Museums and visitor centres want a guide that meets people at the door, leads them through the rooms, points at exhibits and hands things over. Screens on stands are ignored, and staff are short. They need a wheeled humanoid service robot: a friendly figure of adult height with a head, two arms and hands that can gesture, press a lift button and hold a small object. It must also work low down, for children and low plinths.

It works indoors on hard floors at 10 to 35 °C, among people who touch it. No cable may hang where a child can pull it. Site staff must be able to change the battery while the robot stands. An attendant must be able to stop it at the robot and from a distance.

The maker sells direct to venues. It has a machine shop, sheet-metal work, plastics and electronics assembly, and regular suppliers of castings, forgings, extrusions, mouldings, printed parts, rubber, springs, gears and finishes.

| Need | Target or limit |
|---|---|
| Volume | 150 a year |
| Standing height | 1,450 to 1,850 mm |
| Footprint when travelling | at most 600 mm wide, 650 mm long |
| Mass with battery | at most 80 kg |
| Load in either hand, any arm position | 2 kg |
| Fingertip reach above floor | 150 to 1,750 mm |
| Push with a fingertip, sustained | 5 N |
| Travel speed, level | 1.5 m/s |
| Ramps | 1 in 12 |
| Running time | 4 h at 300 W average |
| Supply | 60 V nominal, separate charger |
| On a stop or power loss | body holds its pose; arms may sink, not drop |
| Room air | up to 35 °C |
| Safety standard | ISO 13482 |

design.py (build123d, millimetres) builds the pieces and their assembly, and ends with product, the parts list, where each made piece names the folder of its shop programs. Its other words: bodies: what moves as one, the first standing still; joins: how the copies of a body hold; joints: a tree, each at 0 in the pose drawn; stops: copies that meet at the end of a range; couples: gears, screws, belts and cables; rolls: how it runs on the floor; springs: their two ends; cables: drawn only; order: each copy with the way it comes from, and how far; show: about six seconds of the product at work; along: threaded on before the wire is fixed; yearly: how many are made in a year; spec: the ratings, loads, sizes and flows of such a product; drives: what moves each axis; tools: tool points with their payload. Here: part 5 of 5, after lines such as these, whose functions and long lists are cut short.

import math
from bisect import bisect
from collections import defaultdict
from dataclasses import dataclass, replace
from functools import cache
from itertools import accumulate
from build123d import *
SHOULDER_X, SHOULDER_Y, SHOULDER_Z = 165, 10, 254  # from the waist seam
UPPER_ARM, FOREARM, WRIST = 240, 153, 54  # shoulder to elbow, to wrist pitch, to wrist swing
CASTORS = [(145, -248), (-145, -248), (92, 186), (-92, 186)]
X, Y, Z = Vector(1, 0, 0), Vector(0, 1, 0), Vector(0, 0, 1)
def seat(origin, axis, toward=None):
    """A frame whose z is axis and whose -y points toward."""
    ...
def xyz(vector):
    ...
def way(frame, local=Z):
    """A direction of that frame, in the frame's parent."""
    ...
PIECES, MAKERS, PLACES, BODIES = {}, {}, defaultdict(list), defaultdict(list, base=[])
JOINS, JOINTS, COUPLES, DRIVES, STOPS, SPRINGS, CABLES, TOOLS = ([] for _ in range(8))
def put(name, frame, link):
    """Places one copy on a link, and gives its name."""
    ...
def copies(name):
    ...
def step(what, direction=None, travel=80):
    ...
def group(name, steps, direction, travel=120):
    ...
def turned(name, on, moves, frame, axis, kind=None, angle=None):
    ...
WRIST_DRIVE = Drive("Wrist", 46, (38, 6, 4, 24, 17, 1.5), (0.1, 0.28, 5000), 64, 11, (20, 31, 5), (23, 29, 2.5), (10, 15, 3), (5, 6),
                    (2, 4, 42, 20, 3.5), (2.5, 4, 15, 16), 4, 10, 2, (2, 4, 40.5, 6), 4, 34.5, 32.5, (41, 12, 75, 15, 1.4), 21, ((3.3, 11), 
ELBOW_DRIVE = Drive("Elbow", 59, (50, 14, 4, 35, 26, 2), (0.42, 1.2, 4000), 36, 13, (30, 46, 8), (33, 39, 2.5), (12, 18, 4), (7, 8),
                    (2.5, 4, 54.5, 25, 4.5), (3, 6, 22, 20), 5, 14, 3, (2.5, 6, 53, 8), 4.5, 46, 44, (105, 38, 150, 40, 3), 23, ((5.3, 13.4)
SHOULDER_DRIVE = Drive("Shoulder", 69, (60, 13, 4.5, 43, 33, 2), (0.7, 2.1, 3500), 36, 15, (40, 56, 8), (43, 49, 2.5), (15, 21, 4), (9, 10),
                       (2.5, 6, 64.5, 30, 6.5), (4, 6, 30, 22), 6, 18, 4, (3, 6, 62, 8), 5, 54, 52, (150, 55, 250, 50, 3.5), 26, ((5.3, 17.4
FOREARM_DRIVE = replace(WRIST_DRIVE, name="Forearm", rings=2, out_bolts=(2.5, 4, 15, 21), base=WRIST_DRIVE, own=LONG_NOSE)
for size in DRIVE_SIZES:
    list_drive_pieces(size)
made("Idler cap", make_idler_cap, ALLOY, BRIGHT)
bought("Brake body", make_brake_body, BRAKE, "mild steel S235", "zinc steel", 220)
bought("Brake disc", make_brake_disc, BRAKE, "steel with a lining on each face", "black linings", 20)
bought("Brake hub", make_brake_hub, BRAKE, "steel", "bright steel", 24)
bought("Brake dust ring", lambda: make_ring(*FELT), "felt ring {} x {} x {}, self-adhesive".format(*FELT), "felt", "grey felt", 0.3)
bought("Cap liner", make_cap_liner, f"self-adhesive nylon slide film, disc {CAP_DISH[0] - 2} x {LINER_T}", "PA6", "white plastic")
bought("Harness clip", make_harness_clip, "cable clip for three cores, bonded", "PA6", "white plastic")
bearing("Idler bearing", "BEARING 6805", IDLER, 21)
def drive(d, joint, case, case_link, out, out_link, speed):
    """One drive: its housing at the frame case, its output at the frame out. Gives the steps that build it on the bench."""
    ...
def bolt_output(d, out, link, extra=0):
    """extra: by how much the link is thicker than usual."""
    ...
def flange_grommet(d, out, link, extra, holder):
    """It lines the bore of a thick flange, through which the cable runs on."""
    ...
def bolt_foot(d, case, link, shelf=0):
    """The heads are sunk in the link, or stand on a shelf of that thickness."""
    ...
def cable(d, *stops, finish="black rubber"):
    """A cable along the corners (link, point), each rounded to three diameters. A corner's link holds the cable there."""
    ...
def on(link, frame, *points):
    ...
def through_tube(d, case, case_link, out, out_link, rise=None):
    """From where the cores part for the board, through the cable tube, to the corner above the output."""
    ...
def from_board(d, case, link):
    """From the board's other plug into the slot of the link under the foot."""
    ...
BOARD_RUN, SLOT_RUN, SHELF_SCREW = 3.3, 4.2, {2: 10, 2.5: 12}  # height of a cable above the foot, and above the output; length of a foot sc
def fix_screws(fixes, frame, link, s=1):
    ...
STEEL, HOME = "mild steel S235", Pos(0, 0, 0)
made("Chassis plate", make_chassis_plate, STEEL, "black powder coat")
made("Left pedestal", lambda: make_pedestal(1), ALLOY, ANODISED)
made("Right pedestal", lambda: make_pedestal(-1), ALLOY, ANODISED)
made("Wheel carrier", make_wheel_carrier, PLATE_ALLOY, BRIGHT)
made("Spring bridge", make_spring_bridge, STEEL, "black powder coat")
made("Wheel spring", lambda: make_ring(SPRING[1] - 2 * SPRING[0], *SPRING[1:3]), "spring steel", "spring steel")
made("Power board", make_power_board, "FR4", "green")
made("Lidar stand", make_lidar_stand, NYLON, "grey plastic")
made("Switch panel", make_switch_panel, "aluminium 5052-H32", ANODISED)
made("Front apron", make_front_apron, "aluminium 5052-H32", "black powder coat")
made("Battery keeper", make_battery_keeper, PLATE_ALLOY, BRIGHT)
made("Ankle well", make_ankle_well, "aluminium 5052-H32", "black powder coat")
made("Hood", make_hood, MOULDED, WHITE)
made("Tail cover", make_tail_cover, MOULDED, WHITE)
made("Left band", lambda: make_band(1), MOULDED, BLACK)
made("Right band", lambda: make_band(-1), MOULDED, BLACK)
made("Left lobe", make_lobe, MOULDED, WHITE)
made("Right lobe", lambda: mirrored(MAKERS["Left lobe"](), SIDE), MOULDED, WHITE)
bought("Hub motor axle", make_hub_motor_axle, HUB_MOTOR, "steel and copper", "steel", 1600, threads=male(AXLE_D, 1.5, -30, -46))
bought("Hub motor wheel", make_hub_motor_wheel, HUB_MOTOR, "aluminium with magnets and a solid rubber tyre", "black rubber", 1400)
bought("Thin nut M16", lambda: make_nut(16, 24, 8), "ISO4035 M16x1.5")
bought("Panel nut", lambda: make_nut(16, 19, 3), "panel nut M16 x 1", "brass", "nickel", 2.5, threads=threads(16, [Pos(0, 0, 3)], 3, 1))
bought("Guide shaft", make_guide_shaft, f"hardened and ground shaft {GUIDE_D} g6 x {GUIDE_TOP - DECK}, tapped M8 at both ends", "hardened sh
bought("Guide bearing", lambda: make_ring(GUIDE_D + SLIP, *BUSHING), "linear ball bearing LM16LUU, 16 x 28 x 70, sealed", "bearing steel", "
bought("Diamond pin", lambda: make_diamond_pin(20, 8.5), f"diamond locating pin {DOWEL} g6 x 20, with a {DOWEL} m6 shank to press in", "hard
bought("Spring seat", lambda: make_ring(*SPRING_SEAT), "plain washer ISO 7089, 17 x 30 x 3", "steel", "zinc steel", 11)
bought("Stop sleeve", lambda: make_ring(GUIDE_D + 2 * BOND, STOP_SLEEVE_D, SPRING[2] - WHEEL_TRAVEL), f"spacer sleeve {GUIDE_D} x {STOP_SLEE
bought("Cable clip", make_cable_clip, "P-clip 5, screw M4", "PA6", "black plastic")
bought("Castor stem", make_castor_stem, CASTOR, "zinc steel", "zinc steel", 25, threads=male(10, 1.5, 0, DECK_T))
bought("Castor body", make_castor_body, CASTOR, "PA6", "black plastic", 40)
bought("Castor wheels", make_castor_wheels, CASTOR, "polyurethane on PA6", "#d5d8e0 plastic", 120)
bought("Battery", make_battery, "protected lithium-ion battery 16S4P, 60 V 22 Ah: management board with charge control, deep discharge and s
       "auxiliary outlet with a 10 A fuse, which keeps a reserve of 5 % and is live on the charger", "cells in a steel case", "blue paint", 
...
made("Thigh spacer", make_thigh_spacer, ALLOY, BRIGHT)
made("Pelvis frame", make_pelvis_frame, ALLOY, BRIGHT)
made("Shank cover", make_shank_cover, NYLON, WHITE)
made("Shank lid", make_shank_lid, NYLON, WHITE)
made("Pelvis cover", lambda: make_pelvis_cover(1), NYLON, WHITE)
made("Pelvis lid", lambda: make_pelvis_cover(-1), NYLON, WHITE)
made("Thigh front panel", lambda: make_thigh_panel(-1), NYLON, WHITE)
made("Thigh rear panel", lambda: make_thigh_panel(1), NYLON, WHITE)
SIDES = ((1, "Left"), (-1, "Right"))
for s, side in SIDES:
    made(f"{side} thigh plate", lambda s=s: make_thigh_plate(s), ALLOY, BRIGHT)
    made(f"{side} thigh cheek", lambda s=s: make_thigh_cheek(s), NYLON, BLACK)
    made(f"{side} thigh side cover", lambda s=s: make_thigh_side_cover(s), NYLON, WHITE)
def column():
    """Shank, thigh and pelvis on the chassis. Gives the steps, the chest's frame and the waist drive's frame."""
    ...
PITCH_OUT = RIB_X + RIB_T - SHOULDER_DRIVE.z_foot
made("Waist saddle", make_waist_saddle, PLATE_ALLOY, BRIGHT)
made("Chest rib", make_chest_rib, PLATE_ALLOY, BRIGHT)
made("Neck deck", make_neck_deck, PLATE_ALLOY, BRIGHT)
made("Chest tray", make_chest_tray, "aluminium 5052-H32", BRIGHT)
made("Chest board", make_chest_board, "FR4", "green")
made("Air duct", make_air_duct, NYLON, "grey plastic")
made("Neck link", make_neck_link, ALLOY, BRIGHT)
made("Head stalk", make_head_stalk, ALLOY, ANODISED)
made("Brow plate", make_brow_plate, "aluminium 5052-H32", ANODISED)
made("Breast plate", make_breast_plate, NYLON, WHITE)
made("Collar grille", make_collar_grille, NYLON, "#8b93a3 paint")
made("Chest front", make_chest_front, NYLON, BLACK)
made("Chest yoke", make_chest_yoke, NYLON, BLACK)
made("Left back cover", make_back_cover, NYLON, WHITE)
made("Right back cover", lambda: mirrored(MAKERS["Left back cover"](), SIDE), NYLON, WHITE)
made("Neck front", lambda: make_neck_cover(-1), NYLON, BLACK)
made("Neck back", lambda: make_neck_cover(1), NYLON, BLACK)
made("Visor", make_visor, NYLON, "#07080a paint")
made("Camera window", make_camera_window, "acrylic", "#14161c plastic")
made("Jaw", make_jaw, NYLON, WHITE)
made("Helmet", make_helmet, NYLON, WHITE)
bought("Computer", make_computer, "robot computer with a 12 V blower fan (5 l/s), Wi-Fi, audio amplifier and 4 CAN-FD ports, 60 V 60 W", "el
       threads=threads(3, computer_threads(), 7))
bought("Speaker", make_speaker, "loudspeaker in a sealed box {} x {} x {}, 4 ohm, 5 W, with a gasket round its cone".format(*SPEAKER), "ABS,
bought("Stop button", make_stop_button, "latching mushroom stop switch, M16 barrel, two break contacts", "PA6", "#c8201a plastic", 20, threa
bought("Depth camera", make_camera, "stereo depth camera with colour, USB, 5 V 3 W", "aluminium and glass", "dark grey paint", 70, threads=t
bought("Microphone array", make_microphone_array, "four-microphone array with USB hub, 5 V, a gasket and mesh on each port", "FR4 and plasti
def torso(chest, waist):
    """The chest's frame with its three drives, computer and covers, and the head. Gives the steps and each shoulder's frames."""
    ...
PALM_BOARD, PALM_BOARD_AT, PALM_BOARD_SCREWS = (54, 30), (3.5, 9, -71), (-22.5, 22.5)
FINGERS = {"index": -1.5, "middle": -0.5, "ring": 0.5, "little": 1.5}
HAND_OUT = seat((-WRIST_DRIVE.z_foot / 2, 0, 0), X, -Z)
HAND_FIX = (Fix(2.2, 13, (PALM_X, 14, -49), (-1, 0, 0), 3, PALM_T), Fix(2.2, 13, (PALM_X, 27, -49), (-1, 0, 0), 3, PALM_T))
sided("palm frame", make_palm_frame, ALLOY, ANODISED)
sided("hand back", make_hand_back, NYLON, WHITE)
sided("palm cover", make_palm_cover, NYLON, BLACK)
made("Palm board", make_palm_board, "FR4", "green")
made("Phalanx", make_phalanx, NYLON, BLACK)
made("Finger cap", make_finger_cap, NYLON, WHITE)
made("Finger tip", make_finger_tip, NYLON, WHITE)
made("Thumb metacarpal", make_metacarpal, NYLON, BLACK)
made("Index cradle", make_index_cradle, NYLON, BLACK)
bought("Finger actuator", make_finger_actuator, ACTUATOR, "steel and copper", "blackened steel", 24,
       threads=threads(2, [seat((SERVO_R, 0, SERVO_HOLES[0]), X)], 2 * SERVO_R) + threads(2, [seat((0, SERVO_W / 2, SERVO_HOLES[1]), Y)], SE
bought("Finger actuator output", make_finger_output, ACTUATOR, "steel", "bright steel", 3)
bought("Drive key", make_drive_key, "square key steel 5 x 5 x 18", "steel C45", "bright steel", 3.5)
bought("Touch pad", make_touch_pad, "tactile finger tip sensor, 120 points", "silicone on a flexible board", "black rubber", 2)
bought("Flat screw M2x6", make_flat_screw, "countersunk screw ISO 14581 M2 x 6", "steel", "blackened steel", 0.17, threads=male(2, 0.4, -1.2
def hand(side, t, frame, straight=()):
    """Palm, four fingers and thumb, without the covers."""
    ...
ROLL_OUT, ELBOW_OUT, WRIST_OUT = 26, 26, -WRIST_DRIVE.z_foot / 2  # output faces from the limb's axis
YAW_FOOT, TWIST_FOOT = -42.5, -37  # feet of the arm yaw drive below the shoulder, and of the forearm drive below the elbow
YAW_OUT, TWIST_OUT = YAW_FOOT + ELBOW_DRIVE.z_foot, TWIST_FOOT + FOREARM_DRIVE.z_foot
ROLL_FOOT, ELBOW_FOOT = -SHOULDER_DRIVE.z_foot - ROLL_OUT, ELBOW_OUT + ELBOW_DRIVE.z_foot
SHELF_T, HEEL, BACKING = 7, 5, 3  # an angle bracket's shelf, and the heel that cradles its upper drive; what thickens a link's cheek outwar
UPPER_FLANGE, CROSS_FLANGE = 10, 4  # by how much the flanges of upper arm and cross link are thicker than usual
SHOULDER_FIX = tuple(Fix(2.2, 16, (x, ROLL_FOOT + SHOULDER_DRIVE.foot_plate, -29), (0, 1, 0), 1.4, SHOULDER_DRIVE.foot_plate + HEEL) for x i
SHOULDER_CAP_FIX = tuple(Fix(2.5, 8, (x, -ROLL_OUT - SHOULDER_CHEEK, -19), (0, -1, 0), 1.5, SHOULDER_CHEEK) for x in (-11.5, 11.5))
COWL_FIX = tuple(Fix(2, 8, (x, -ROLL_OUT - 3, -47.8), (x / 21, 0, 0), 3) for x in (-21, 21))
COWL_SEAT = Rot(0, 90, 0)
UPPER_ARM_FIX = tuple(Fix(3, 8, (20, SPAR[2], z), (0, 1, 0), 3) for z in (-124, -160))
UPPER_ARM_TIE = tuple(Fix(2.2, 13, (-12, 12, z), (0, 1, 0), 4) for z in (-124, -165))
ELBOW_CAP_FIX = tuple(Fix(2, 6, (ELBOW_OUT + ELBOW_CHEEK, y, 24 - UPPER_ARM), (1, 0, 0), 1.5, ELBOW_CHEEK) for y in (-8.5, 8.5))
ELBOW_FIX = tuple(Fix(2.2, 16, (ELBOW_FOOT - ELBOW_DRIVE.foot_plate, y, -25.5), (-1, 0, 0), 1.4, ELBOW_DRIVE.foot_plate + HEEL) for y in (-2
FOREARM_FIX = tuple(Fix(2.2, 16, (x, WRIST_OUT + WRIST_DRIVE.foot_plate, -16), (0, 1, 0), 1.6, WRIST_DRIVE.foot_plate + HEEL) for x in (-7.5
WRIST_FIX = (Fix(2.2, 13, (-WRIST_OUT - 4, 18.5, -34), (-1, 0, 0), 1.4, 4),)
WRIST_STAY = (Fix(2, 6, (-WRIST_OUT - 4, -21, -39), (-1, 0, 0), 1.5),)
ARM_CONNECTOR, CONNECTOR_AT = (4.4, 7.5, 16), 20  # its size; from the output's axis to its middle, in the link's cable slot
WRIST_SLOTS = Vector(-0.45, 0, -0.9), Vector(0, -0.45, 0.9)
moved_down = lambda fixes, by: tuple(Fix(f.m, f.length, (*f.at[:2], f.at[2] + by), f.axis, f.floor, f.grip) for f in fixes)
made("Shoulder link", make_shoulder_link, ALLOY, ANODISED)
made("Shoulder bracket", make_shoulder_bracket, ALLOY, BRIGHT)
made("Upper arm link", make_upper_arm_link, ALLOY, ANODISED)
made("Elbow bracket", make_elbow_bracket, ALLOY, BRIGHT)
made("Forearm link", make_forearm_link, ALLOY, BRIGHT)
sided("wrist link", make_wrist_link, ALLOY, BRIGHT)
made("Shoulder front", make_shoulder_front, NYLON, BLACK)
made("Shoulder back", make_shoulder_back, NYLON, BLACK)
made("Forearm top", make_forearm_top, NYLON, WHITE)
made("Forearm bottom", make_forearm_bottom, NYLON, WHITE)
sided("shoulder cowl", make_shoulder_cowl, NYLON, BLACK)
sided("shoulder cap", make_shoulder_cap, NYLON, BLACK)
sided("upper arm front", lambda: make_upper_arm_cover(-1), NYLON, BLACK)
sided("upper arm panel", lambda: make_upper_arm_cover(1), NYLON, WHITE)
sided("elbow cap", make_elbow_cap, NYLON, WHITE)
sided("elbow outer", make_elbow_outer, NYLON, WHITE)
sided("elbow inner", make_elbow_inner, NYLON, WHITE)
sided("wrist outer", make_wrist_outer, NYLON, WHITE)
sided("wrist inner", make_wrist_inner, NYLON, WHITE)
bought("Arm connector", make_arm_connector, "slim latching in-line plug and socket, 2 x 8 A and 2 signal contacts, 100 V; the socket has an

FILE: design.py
def arm(s, side, shoulder, pitch, pitch_out):
    """One arm with its hand, built on the bench and hung on its shoulder link."""
    n, big, mid, small = side.lower(), SHOULDER_DRIVE, ELBOW_DRIVE, WRIST_DRIVE
    links = [f"{n} {link}" for link in ("shoulder", "arm top", "upper arm", "elbow", "forearm", "wrist", "hand")]
    on_shoulder, on_top, on_upper, on_elbow, on_forearm, on_wrist, on_hand = links
    flip = Rot(0, 0, 90 - 90 * s)
    top = turned(f"{n} shoulder roll", on_shoulder, on_top, shoulder, -Y, "shoulder roll")
    upper = turned(f"{n} arm yaw", on_top, on_upper, top, s * Z, "arm yaw")
    elbow = turned(f"{n} elbow", on_upper, on_elbow, upper * Pos(0, 0, -UPPER_ARM), -s * X, "elbow")
    forearm = turned(f"{n} forearm", on_elbow, on_forearm, elbow, s * Z, "forearm")
    wrist = turned(f"{n} wrist pitch", on_forearm, on_wrist, forearm * Pos(0, 0, -FOREARM), Y, "wrist pitch")
    palm = turned(f"{n} wrist swing", on_wrist, on_hand, wrist * Pos(0, 0, -WRIST), -s * X, "wrist swing")
    across = lambda v: Vector(v.X, s * v.Y, v.Z)
    roll, roll_out = top * seat((0, -s * ROLL_OUT, 0), -s * Y, -Z), shoulder * seat((0, -s * ROLL_OUT, 0), -s * Y, -X)
    yaw, yaw_out = top * seat((0, 0, YAW_OUT), -Z, s * Y), upper * seat((0, 0, YAW_OUT), -Z, X)
    bend, bend_out = elbow * seat((ELBOW_OUT, 0, 0), X, -Z), upper * seat((ELBOW_OUT, 0, -UPPER_ARM), X, Z)
    twist, twist_out = elbow * seat((0, 0, TWIST_OUT), -Z, -X), forearm * seat((0, 0, TWIST_OUT), -Z, s * Y)
    nod, nod_out = forearm * seat((0, -s * WRIST_OUT, -FOREARM), -s * Y, Z), wrist * seat((0, -s * WRIST_OUT, 0), -s * Y, WRIST_SLOTS[0])
    swing, swing_out = wrist * seat((WRIST_OUT, 0, -WRIST), X, across(WRIST_SLOTS[1])), palm * HAND_OUT

    def fitted(d, joint, case, case_link, out, out_link, speed):
        return [*group(f"{n} {joint} drive", drive(d, f"{n} {joint}", case, case_link, out, out_link, speed), way(case), 80), bolt_foot(d, case, case_link, SHELF_T * (joint in ("arm yaw", "forearm")))]

    def plugged(out, link, holder):
        """The harness parts in the link's slot, under the cap. Gives the step that plugs it, and the connector's two ends."""
        frame = out * seat((0, -CONNECTOR_AT, SLOT_RUN), -Y, Z) * Pos(0.05, 0, 0)
        JOINS.append([connector := put("Arm connector", frame, link), holder, "glue"])
        return step(connector, way(out), 15), *(on(link, out, (0, end * ARM_CONNECTOR[2] / 2 - CONNECTOR_AT, SLOT_RUN)) for end in (-1, 1))

    def covers(frame, link, normal, first, second, *fixes, at=HOME):
        return [step(put(first, frame * at, link), way(frame, -normal), 70), step(put(second, frame * at, link), way(frame, normal), 70), *(fix_screws(f, frame, link, s) for f in fixes)]

    spar, cross = put("Upper arm link", upper, on_upper), put("Forearm link", forearm * Pos(0, 0, TWIST_OUT) * flip, on_forearm)
    angle = put("Shoulder link", shoulder * Rot(90 - 90 * s, 0, 0), on_shoulder)
    (plug_arm, from_chest, to_roll), (plug_elbow, from_yaw, to_elbow) = plugged(roll_out, on_shoulder, angle), plugged(bend_out, on_upper, spar)
    bench = [step(put("Shoulder bracket", top * flip, on_top)), *fitted(mid, "arm yaw", yaw, on_top, yaw_out, on_upper, 180),
             *fitted(big, "shoulder roll", roll, on_top, roll_out, on_shoulder, 180), *covers(top, on_top, s * Y, "Shoulder front", "Shoulder back", SHOULDER_FIX, at=flip),
             step(spar, way(yaw_out), 30), bolt_output(mid, yaw_out, on_upper, UPPER_FLANGE), flange_grommet(mid, yaw_out, on_upper, UPPER_FLANGE, spar),
             *covers(upper, on_upper, s * Y, f"{side} upper arm front", f"{side} upper arm panel", UPPER_ARM_FIX, UPPER_ARM_TIE)]
    lower = [step(put("Elbow bracket", elbow * Rot(0, 0, 90), on_elbow)), *fitted(FOREARM_DRIVE, "forearm", twist, on_elbow, twist_out, on_forearm, 170),
             *fitted(mid, "elbow", bend, on_elbow, bend_out, on_upper, 180), *covers(elbow, on_elbow, -X, f"{side} elbow outer", f"{side} elbow inner", ELBOW_FIX),
             step(cross, way(twist_out), 30), bolt_output(FOREARM_DRIVE, twist_out, on_forearm, CROSS_FLANGE), flange_grommet(FOREARM_DRIVE, twist_out, on_forearm, CROSS_FLANGE, cross),
             *fitted(small, "wrist pitch", nod, on_forearm, nod_out, on_wrist, 170),
             *covers(forearm, on_forearm, s * Y, "Forearm top", "Forearm bottom", moved_down(FOREARM_FIX, TWIST_OUT), at=flip),
             *group(on_wrist, [step(put(f"{side} wrist link", wrist, on_wrist)), *fitted(small, "wrist swing", swing, on_wrist, swing_out, on_hand, 170)], way(nod_out), 70),
             bolt_output(small, nod_out, on_wrist), *covers(wrist, on_wrist, -X, f"{side} wrist outer", f"{side} wrist inner", WRIST_FIX, WRIST_STAY),
             *group(on_hand, hand(side, s, palm, ("little",) if s < 0 else ()), way(swing_out), 70), bolt_output(small, swing_out, on_hand),
             *covers(palm, on_hand, -X, f"{side} hand back", f"{side} palm cover", HAND_FIX)]
    bench += [*group(f"{n} lower arm", lower, -way(bend_out), 90), bolt_output(mid, bend_out, on_upper), plug_elbow,
              step(put(f"{side} elbow cap", upper, on_upper), way(bend_out), 20), fix_screws(ELBOW_CAP_FIX, upper, on_upper, s)]

    sided_on = lambda link, frame, *points: on(link, frame, *((x, s * y, z) for x, y, z in points))
    cable(3.5, *through_tube(big, pitch, "chest", pitch_out, on_shoulder, 8), *sided_on(on_shoulder, shoulder, (PITCH_OUT - SHOULDER_X + 8, -ROLL_OUT - SLOT_RUN, 0)), *from_chest)
    cable(3.5, *through_tube(big, roll, on_top, roll_out, on_shoulder), *to_roll)
    cable(3, *from_board(big, roll, on_top), *sided_on(on_top, top, (0, ROLL_FOOT + BOARD_RUN, YAW_FOOT + BOARD_RUN)), *from_board(mid, yaw, on_top))
    cable(3, *through_tube(mid, yaw, on_top, yaw_out, on_upper, 40), *sided_on(on_upper, upper, (ELBOW_OUT + SLOT_RUN, 0, -186)), *from_yaw)
    cable(3, *through_tube(mid, bend, on_elbow, bend_out, on_upper), *to_elbow)
    cable(2.5, *from_board(mid, bend, on_elbow), *sided_on(on_elbow, elbow, (ELBOW_FOOT - BOARD_RUN, 0, TWIST_FOOT + BOARD_RUN)), *from_board(FOREARM_DRIVE, twist, on_elbow))
    cable(2.5, *through_tube(FOREARM_DRIVE, twist, on_elbow, twist_out, on_forearm, 14), *sided_on(on_forearm, forearm, (0, WRIST_OUT + BOARD_RUN, 30 - FOREARM)), *from_board(small, nod, on_forearm))
    cable(2.5, *through_tube(small, nod, on_forearm, nod_out, on_wrist), *sided_on(on_wrist, wrist, (-11, -WRIST_OUT - SLOT_RUN, -22), (-WRIST_OUT - BOARD_RUN + 0.3, -9, -33.7)),
          *from_board(small, swing, on_wrist))
    cable(2.5, *through_tube(small, swing, on_wrist, swing_out, on_hand), *sided_on(on_hand, palm, (WRIST_OUT + SLOT_RUN, 0, -27), (0, 0, -44), (0, PALM_BOARD_AT[1], -59)))
    TOOLS.append({"on": f"{side} palm frame-1", "at": xyz((palm * Pos(-35, 0, -95)).position), "payload_kg": 2})
    collar = [step(angle), step(put(f"{side} shoulder cowl", shoulder * COWL_SEAT, on_shoulder), -s * X, 50),
              *(fix_screws([f], shoulder * COWL_SEAT, on_shoulder, s) for f in COWL_FIX)]
    return [*group(on_shoulder, collar, s * X, 30), bolt_output(big, pitch_out, on_shoulder),
            {"group": f"{n} arm", "steps": bench}, {"put": [f"@{n} arm"], "path": [xyz(-12 * way(roll_out)), [s * 150, 0, 0]]}, bolt_output(big, roll_out, on_shoulder), plug_arm,
            step(put(f"{side} shoulder cap", shoulder, on_shoulder), way(roll_out), 20), fix_screws(SHOULDER_CAP_FIX, shoulder, on_shoulder, s)]


# ---------------------------------------------------------------- The whole robot
ORDER = chassis()
column_steps, CHEST, WAIST = column()
torso_steps, SHOULDERS = torso(CHEST, WAIST)
ORDER += column_steps + torso_steps
for s, side in SIDES:
    ORDER += arm(s, side, *SHOULDERS[s])
base_wiring()


def arm_move(side, *angles):
    return {f"{side} {joint}": a for joint, a in zip(("shoulder pitch", "shoulder roll", "arm yaw", "elbow", "forearm", "wrist pitch", "wrist swing"), angles)}


def hand_move(side, curl, index):
    fingers = {f"{side} {name} {joint}": index if name == "index" else curl for name in FINGERS for joint in ("knuckle", "middle joint")}
    return fingers | {f"{side} thumb {joint}": round(share * curl) for joint, share in (("base", 0.3), ("knuckle", 0.1), ("tip", 0.3))}


def body_move(*angles):
    return dict(zip(("ankle", "knee", "hip", "waist", "neck yaw", "neck pitch"), angles))


SHOW = [{"move": {"roll": 400} | body_move(0, 0, 0, 0, -15, -8) | arm_move("right", 75, 35, -20, -10, 70, 0, 25) | hand_move("right", 0, 0), "seconds": 1.4},
        {"move": arm_move("right", 80, 45, -35, -20, 70, -15, -25), "seconds": 0.6},
        {"move": body_move(0, 0, 0, 40, 35, -5) | arm_move("right", 0, 5, 0, -15, 0, 0, 0) | arm_move("left", 70, 30, -15, -75, 45, -15, 10) | hand_move("left", 60, -18), "seconds": 1.4},
        {"move": body_move(30, 62, 42, 0, 0, 22) | arm_move("left", 35, 5, 0, -45, -50, 10, -10) | arm_move("right", 35, 5, 0, -45, 0, 0, 0) | hand_move("left", 0, 0)
         | hand_move("right", 40, 40), "seconds": 1.6},
        {"move": body_move(*[0] * 6) | arm_move("left", *[0] * 7) | arm_move("right", *[0] * 7) | hand_move("right", 0, 0), "seconds": 1.4}]

if __name__ == "__main__":
    assembly = Compound(children=[
        *copies("Wrist motor housing"),  # Wrist motor housing
        *copies("Wrist bearing nose"),  # Wrist bearing nose
        *copies("Wrist output hub"),  # Wrist output hub
        *copies("Wrist rotor shaft"),  # Wrist rotor shaft
        *copies("Wrist cable tube"),  # Wrist cable tube
        *copies("Wrist driver board"),  # Wrist driver board
        *copies("Wrist stator"),  # Wrist stator
        *copies("Wrist rotor"),  # Wrist rotor
        *copies("Wrist reducer ring"),  # Wrist reducer ring
        *copies("Wrist reducer carrier"),  # Wrist reducer carrier
        *copies("Wrist reducer sun"),  # Wrist reducer sun
        *copies("Wrist output bearing inner ring"),  # Wrist output bearing inner ring
        *copies("Wrist output bearing outer ring"),  # Wrist output bearing outer ring
        *copies("Wrist rotor bearing inner ring"),  # Wrist rotor bearing inner ring
        *copies("Wrist rotor bearing outer ring"),  # Wrist rotor bearing outer ring
        *copies("Wrist wave washer"),  # Wrist wave washer
        *copies("Wrist seal"),  # Wrist seal
        *copies("Wrist tube seal"),  # Wrist tube seal
        *copies("Wrist cable grommet"),  # Wrist cable grommet
        *copies("Wrist rotor encoder ring"),  # Wrist rotor encoder ring
        *copies("Wrist output encoder ring"),  # Wrist output encoder ring
        *copies("Elbow motor housing"),  # Elbow motor housing
        *copies("Elbow bearing nose"),  # Elbow bearing nose
        *copies("Elbow output hub"),  # Elbow output hub
        *copies("Elbow rotor shaft"),  # Elbow rotor shaft
        *copies("Elbow cable tube"),  # Elbow cable tube
        *copies("Elbow driver board"),  # Elbow driver board
        *copies("Elbow stator"),  # Elbow stator
        *copies("Elbow rotor"),  # Elbow rotor
        *copies("Elbow reducer ring"),  # Elbow reducer ring
        *copies("Elbow reducer carrier"),  # Elbow reducer carrier
        *copies("Elbow reducer sun"),  # Elbow reducer sun
        *copies("Elbow output bearing inner ring"),  # Elbow output bearing inner ring
        *copies("Elbow output bearing outer ring"),  # Elbow output bearing outer ring
        *copies("Elbow rotor bearing inner ring"),  # Elbow rotor bearing inner ring
        *copies("Elbow rotor bearing outer ring"),  # Elbow rotor bearing outer ring
        *copies("Elbow wave washer"),  # Elbow wave washer
        *copies("Elbow seal"),  # Elbow seal
        *copies("Elbow tube seal"),  # Elbow tube seal
        *copies("Elbow cable grommet"),  # Elbow cable grommet
        *copies("Elbow rotor encoder ring"),  # Elbow rotor encoder ring
        *copies("Elbow output encoder ring"),  # Elbow output encoder ring
        *copies("Shoulder motor housing"),  # Shoulder motor housing
        *copies("Shoulder bearing nose"),  # Shoulder bearing nose
        *copies("Shoulder output hub"),  # Shoulder output hub
        *copies("Shoulder rotor shaft"),  # Shoulder rotor shaft
        *copies("Shoulder cable tube"),  # Shoulder cable tube
        *copies("Shoulder driver board"),  # Shoulder driver board
        *copies("Shoulder stator"),  # Shoulder stator
        *copies("Shoulder rotor"),  # Shoulder rotor
        *copies("Shoulder reducer ring"),  # Shoulder reducer ring
        *copies("Shoulder reducer carrier"),  # Shoulder reducer carrier
        *copies("Shoulder reducer sun"),  # Shoulder reducer sun
        *copies("Shoulder output bearing inner ring"),  # Shoulder output bearing inner ring
        *copies("Shoulder output bearing outer ring"),  # Shoulder output bearing outer ring
        *copies("Shoulder rotor bearing inner ring"),  # Shoulder rotor bearing inner ring
        *copies("Shoulder rotor bearing outer ring"),  # Shoulder rotor bearing outer ring
        *copies("Shoulder wave washer"),  # Shoulder wave washer
        *copies("Shoulder seal"),  # Shoulder seal
        *copies("Shoulder tube seal"),  # Shoulder tube seal
        *copies("Shoulder cable grommet"),  # Shoulder cable grommet
        *copies("Shoulder rotor encoder ring"),  # Shoulder rotor encoder ring
        *copies("Shoulder output encoder ring"),  # Shoulder output encoder ring
        *copies("Column motor housing"),  # Column motor housing
        *copies("Column bearing nose"),  # Column bearing nose
        *copies("Column output hub"),  # Column output hub
        *copies("Column rotor shaft"),  # Column rotor shaft
        *copies("Column cable tube"),  # Column cable tube
        *copies("Column driver board"),  # Column driver board
        *copies("Column stator"),  # Column stator
        *copies("Column rotor"),  # Column rotor
        *copies("Column reducer ring"),  # Column reducer ring
        *copies("Column reducer carrier"),  # Column reducer carrier
        *copies("Column reducer sun"),  # Column reducer sun
        *copies("Column output bearing inner ring"),  # Column output bearing inner ring
        *copies("Column output bearing outer ring"),  # Column output bearing outer ring
        *copies("Column rotor bearing inner ring"),  # Column rotor bearing inner ring
        *copies("Column rotor bearing outer ring"),  # Column rotor bearing outer ring
        *copies("Column wave washer"),  # Column wave washer
        *copies("Column seal"),  # Column seal
        *copies("Column tube seal"),  # Column tube seal
        *copies("Column cable grommet"),  # Column cable grommet
        *copies("Column rotor encoder ring"),  # Column rotor encoder ring
        *copies("Column output encoder ring"),  # Column output encoder ring
        *copies("Forearm bearing nose"),  # Forearm bearing nose
        *copies("Forearm output hub"),  # Forearm output hub
        *copies("Forearm cable tube"),  # Forearm cable tube
        *copies("Forearm reducer carrier"),  # Forearm reducer carrier
        *copies("Waist motor housing"),  # Waist motor housing
        *copies("Waist bearing nose"),  # Waist bearing nose
        *copies("Waist output hub"),  # Waist output hub
        *copies("Waist cable tube"),  # Waist cable tube
        *copies("Waist reducer ring"),  # Waist reducer ring
        *copies("Waist reducer carrier"),  # Waist reducer carrier
        *copies("Waist reducer sun"),  # Waist reducer sun
        *copies("Waist output bearing inner ring"),  # Waist output bearing inner ring
        *copies("Waist output bearing outer ring"),  # Waist output bearing outer ring
        *copies("Waist seal"),  # Waist seal
        *copies("Idler cap"),  # Idler cap
        *copies("Brake body"),  # Brake body
        *copies("Brake disc"),  # Brake disc
        *copies("Brake hub"),  # Brake hub
        *copies("Brake dust ring"),  # Brake dust ring
        *copies("Cap liner"),  # Cap liner
        *copies("Harness clip"),  # Harness clip
        *copies("Idler bearing inner ring"),  # Idler bearing inner ring
        *copies("Idler bearing outer ring"),  # Idler bearing outer ring
        *copies("Chassis plate"),  # Chassis plate
        *copies("Left pedestal"),  # Left pedestal
        *copies("Right pedestal"),  # Right pedestal
        *copies("Wheel carrier"),  # Wheel carrier
        *copies("Spring bridge"),  # Spring bridge
        *copies("Wheel spring"),  # Wheel spring
        *copies("Power board"),  # Power board
        *copies("Lidar stand"),  # Lidar stand
        *copies("Switch panel"),  # Switch panel
        *copies("Front apron"),  # Front apron
        *copies("Battery keeper"),  # Battery keeper
        *copies("Ankle well"),  # Ankle well
        *copies("Hood"),  # Hood
        *copies("Tail cover"),  # Tail cover
        *copies("Left band"),  # Left band
        *copies("Right band"),  # Right band
        *copies("Left lobe"),  # Left lobe
        *copies("Right lobe"),  # Right lobe
        *copies("Hub motor axle"),  # Hub motor axle
        *copies("Hub motor wheel"),  # Hub motor wheel
        *copies("Thin nut M16"),  # Thin nut M16
        *copies("Panel nut"),  # Panel nut
        *copies("Guide shaft"),  # Guide shaft
        *copies("Guide bearing"),  # Guide bearing
        *copies("Spring seat"),  # Spring seat
        *copies("Stop sleeve"),  # Stop sleeve
        *copies("Cable clip"),  # Cable clip
        *copies("Castor stem"),  # Castor stem
        *copies("Castor body"),  # Castor body
        *copies("Castor wheels"),  # Castor wheels
        *copies("Battery"),  # Battery
        *copies("Wheel driver"),  # Wheel driver
        *copies("Converter"),  # Converter
        *copies("Contactor"),  # Contactor
        *copies("Braking resistor"),  # Braking resistor
        *copies("Safety relay"),  # Safety relay
        *copies("Standoff"),  # Standoff
        *copies("Pillar 65"),  # Pillar 65
        *copies("Pillar 85"),  # Pillar 85
        *copies("Pillar 95"),  # Pillar 95
        *copies("Hatch pillar"),  # Hatch pillar
        *copies("Sonar"),  # Sonar
        *copies("Lidar"),  # Lidar
        *copies("Stop aerial"),  # Stop aerial
        *copies("Power button"),  # Power button
        *copies("Brake release switch"),  # Brake release switch
        *copies("Charging socket"),  # Charging socket
        *copies("Shank frame"),  # Shank frame
        *copies("Shank plate"),  # Shank plate
        *copies("Trunk connector"),  # Trunk connector
        *copies("Thigh spacer"),  # Thigh spacer
        *copies("Pelvis frame"),  # Pelvis frame
        *copies("Shank cover"),  # Shank cover
        *copies("Shank lid"),  # Shank lid
        *copies("Pelvis cover"),  # Pelvis cover
        *copies("Pelvis lid"),  # Pelvis lid
        *copies("Thigh front panel"),  # Thigh front panel
        *copies("Thigh rear panel"),  # Thigh rear panel
        *copies("Left thigh plate"),  # Left thigh plate
        *copies("Left thigh cheek"),  # Left thigh cheek
        *copies("Left thigh side cover"),  # Left thigh side cover
        *copies("Right thigh plate"),  # Right thigh plate
        *copies("Right thigh cheek"),  # Right thigh cheek
        *copies("Right thigh side cover"),  # Right thigh side cover
        *copies("Waist saddle"),  # Waist saddle
        *copies("Chest rib"),  # Chest rib
        *copies("Neck deck"),  # Neck deck
        *copies("Chest tray"),  # Chest tray
        *copies("Chest board"),  # Chest board
        *copies("Air duct"),  # Air duct
        *copies("Neck link"),  # Neck link
        *copies("Head stalk"),  # Head stalk
        *copies("Brow plate"),  # Brow plate
        *copies("Breast plate"),  # Breast plate
        *copies("Collar grille"),  # Collar grille
        *copies("Chest front"),  # Chest front
        *copies("Chest yoke"),  # Chest yoke
        *copies("Left back cover"),  # Left back cover
        *copies("Right back cover"),  # Right back cover
        *copies("Neck front"),  # Neck front
        *copies("Neck back"),  # Neck back
        *copies("Visor"),  # Visor
        *copies("Camera window"),  # Camera window
        *copies("Jaw"),  # Jaw
        *copies("Helmet"),  # Helmet
        *copies("Computer"),  # Computer
        *copies("Speaker"),  # Speaker
        *copies("Stop button"),  # Stop button
        *copies("Depth camera"),  # Depth camera
        *copies("Microphone array"),  # Microphone array
        *copies("Left palm frame"),  # Left palm frame
        *copies("Right palm frame"),  # Right palm frame
        *copies("Left hand back"),  # Left hand back
        *copies("Right hand back"),  # Right hand back
        *copies("Left palm cover"),  # Left palm cover
        *copies("Right palm cover"),  # Right palm cover
        *copies("Palm board"),  # Palm board
        *copies("Phalanx"),  # Phalanx
        *copies("Finger cap"),  # Finger cap
        *copies("Finger tip"),  # Finger tip
        *copies("Thumb metacarpal"),  # Thumb metacarpal
        *copies("Index cradle"),  # Index cradle
        *copies("Finger actuator"),  # Finger actuator
        *copies("Finger actuator output"),  # Finger actuator output
        *copies("Drive key"),  # Drive key
        *copies("Touch pad"),  # Touch pad
        *copies("Flat screw M2x6"),  # Flat screw M2x6
        *copies("Shoulder link"),  # Shoulder link
        *copies("Shoulder bracket"),  # Shoulder bracket
        *copies("Upper arm link"),  # Upper arm link
        *copies("Elbow bracket"),  # Elbow bracket
        *copies("Forearm link"),  # Forearm link
        *copies("Left wrist link"),  # Left wrist link
        *copies("Right wrist link"),  # Right wrist link
        *copies("Shoulder front"),  # Shoulder front
        *copies("Shoulder back"),  # Shoulder back
        *copies("Forearm top"),  # Forearm top
        *copies("Forearm bottom"),  # Forearm bottom
        *copies("Left shoulder cowl"),  # Left shoulder cowl
        *copies("Right shoulder cowl"),  # Right shoulder cowl
        *copies("Left shoulder cap"),  # Left shoulder cap
        *copies("Right shoulder cap"),  # Right shoulder cap
        *copies("Left upper arm front"),  # Left upper arm front
        *copies("Right upper arm front"),  # Right upper arm front
        *copies("Left upper arm panel"),  # Left upper arm panel
        *copies("Right upper arm panel"),  # Right upper arm panel
        *copies("Left elbow cap"),  # Left elbow cap
        *copies("Right elbow cap"),  # Right elbow cap
        *copies("Left elbow outer"),  # Left elbow outer
        *copies("Right elbow outer"),  # Right elbow outer
        *copies("Left elbow inner"),  # Left elbow inner
        *copies("Right elbow inner"),  # Right elbow inner
        *copies("Left wrist outer"),  # Left wrist outer
        *copies("Right wrist outer"),  # Right wrist outer
        *copies("Left wrist inner"),  # Left wrist inner
        *copies("Right wrist inner"),  # Right wrist inner
        *copies("Arm connector"),  # Arm connector
        *copies("Screw M6x30"),  # Screw M6x30
        *copies("Screw M8x25"),  # Screw M8x25
        *copies("Screw M8x20"),  # Screw M8x20
        *copies("Screw M4x8"),  # Screw M4x8
        *copies("Dowel 6x20"),  # Dowel 6x20
        *copies("Diamond pin"),  # Diamond pin
        *copies("Cover screw 3.5x9.5"),  # Cover screw 3.5x9.5
        *copies("Screw M5x45"),  # Screw M5x45
        *copies("Screw M3x16"),  # Screw M3x16
        *copies("Screw M2x5"),  # Screw M2x5
        *copies("Screw M3x8"),  # Screw M3x8
        *copies("Screw M5x16"),  # Screw M5x16
        *copies("Screw M4x12"),  # Screw M4x12
        *copies("Cover screw 2.9x16"),  # Cover screw 2.9x16
        *copies("Screw M6x40"),  # Screw M6x40
        *copies("Screw M3x6"),  # Screw M3x6
        *copies("Screw M4x10"),  # Screw M4x10
        *copies("Screw M4x20"),  # Screw M4x20
        *copies("Screw M3x30"),  # Screw M3x30
        *copies("Screw M4x30"),  # Screw M4x30
        *copies("Cover screw 2.9x19"),  # Cover screw 2.9x19
        *copies("Dowel 6x16"),  # Dowel 6x16
        *copies("Screw M2.5x30"),  # Screw M2.5x30
        *copies("Screw M5x12"),  # Screw M5x12
        *copies("Screw M2x20"),  # Screw M2x20
        *copies("Screw M2x6"),  # Screw M2x6
        *copies("Screw M3x10"),  # Screw M3x10
        *copies("Cover screw 2.9x9.5"),  # Cover screw 2.9x9.5
        *copies("Screw M2.5x20"),  # Screw M2.5x20
        *copies("Wrist flange grommet"),  # Wrist flange grommet
        *copies("Screw M2.5x16"),  # Screw M2.5x16
        *copies("Screw M2x8"),  # Screw M2x8
        *copies("Cover screw 2.2x13"),  # Cover screw 2.2x13
        *copies("Cover screw 2.2x6.5"),  # Cover screw 2.2x6.5
        *copies("Screw M2.5x25"),  # Screw M2.5x25
        *copies("Screw M2.5x12"),  # Screw M2.5x12
        *copies("Cover screw 2.2x16"),  # Cover screw 2.2x16
        *copies("Elbow flange grommet"),  # Elbow flange grommet
        *copies("Screw M2x10"),  # Screw M2x10
        *copies("Screw M2.5x8"),  # Screw M2.5x8
        *copies("Screw M2x25"),  # Screw M2x25
        *copies("Screw M3x20"),  # Screw M3x20
        *copies("Screw M4x22"),  # Screw M4x22
    ])

product = {
    "name": "Wheeled humanoid service robot",
    "yearly": 150,
    # The controller keeps the robot clear of itself and of tipping.
    "pieces": PIECES, "bodies": BODIES, "joins": JOINS, "joints": JOINTS, "stops": STOPS, "springs": SPRINGS, "couples": COUPLES, "drives": DRIVES, "tools": TOOLS,
    "rolls": {"along": [0, -1, 0], "wheels": [["left wheel", "Hub motor wheel-1"], ["right wheel", "Hub motor wheel-2"],
                                              *([f"castor {k} wheels", f"Castor wheels-{k}"] for k in range(1, len(CASTORS) + 1))]},
    # Rails
    #   60 V drives, 20 A and 60 A for a second: battery, its 60 A fuse, two contactors in series, power board; 6 mm2 single cores.
    #     The safety relay closes the first contactor, charges the rail from behind it through a 2 A fuse, a force-guided contact and a 25 ohm PTC, and gives up after 1 s if the rail stays low.
    #     The board's 80 V fuses feed the wheel driver (15 A), the column (30 A, AWG 12 as far as the chest board) and the braking resistor (10 A), which a comparator switches on at 71 V.
    #     The chest board fuses each thinner lead, time-lag: each arm from its roll drive on (6.3 A, AWG 20), each shoulder pitch drive and the waist (5 A), the neck (2 A).
    #     The elbow's board fuses wrist and hand again (3 A, AWG 24). At rated torque and full speed a shoulder drive draws 1.9 A, an elbow drive 1.1, a wrist drive 0.45, a hand 0.8.
    #   60 V standing, 5 A: the battery's auxiliary outlet, a 5 A fuse on the power board, converter, and computer (2 A fuse). It stays on when the drives are cut, and moves nothing.
    #   24 V: converter, 2 A fuse; safety relay and contactor coils. 12 V: converter, 1 A fuses; lidar and sonars. 5 V, 2 A: computer; camera and microphones.
    #   24 V brakes: converter, 3 A fuse, two delayed contacts of the safety relay in series; column boards and wheel driver. No motor can feed this rail.
    #     The key on the switch panel feeds the brakes past the relay: the column's while it is held to the left, the wheels' to the right. It works on the battery's reserve, or on the charger.
    #   24 V in each hand, 1.8 A and 4.7 A peak: six converters on the palm board, from the drives' rail; each feeds the two actuators on one plug, and limits their current.
    # Loads; a peak is the current in the motor's phases
    #   Hub motors with their encoders and parking brakes: wheel driver, 15 A a side, a 5 mm cable into each axle.
    #   Ankle, knee, hip: a column driver board each, 13 A peak, with both encoders and the thermistor; it switches the brake's coil on the brakes' rail. 6.5 mm harness.
    #   Waist, shoulder pitch and roll: a shoulder driver board each, 15 A peak, 10 A at the waist; 3.5 mm harness. Arm yaw, elbow: an elbow driver board each, 10 A peak; 3 mm harness.
    #     Without power or a running controller these and the column's boards short their windings, so that a loaded arm, or a column freed by the key, sinks slowly.
    #   Forearm, wrists, neck: a wrist driver board each, 2.3 A peak; 2.5 mm harness.
    #   Finger actuators and touch pads: their own drivers on the palm board's RS-485 bus, 0.15 A each at rated torque, by 0.8 mm flat leads of four cores.
    #   An arm's harness is loose fine-stranded cores, the rail and the CAN pair, from board to board. Each pair has a two-way plug of its own, which passes the tubes.
    #     It parts at a connector under the shoulder cap and one under the elbow cap, so that arm and lower arm come off whole.
    #   The column's harness has the brakes' feed and release cores too, and takes the standing pair, the four stop cores and the lidar's pair past the boards, through the connectors in shank and thigh.
    #   Camera and microphones share a USB pair in the neck's harness. The speaker and the blower are the computer's.
    #   Stop button (3 mm lead, chest board, then the harness): each of its two contacts has a loop of its own to the safety relay, which also takes the radio stop (aerial lead).
    #     The relay calls a quick stop on the CAN bus and drops both contactors and the brakes' rail 1 s later: all 46 drives are dead, and the five brakes fall in.
    #     It starts again only when the contactors' mirror contacts and its own force-guided ones show all open.
    #   Power button and charging socket: the battery's management board; the charger stands apart.
    "cables": CABLES,
    "order": ORDER,
    "show": SHOW,
    "spec": {"grams": 70000, "size": [519, None, 1650], "volts": 60, "watts": 300, "run_hours": 4},
}
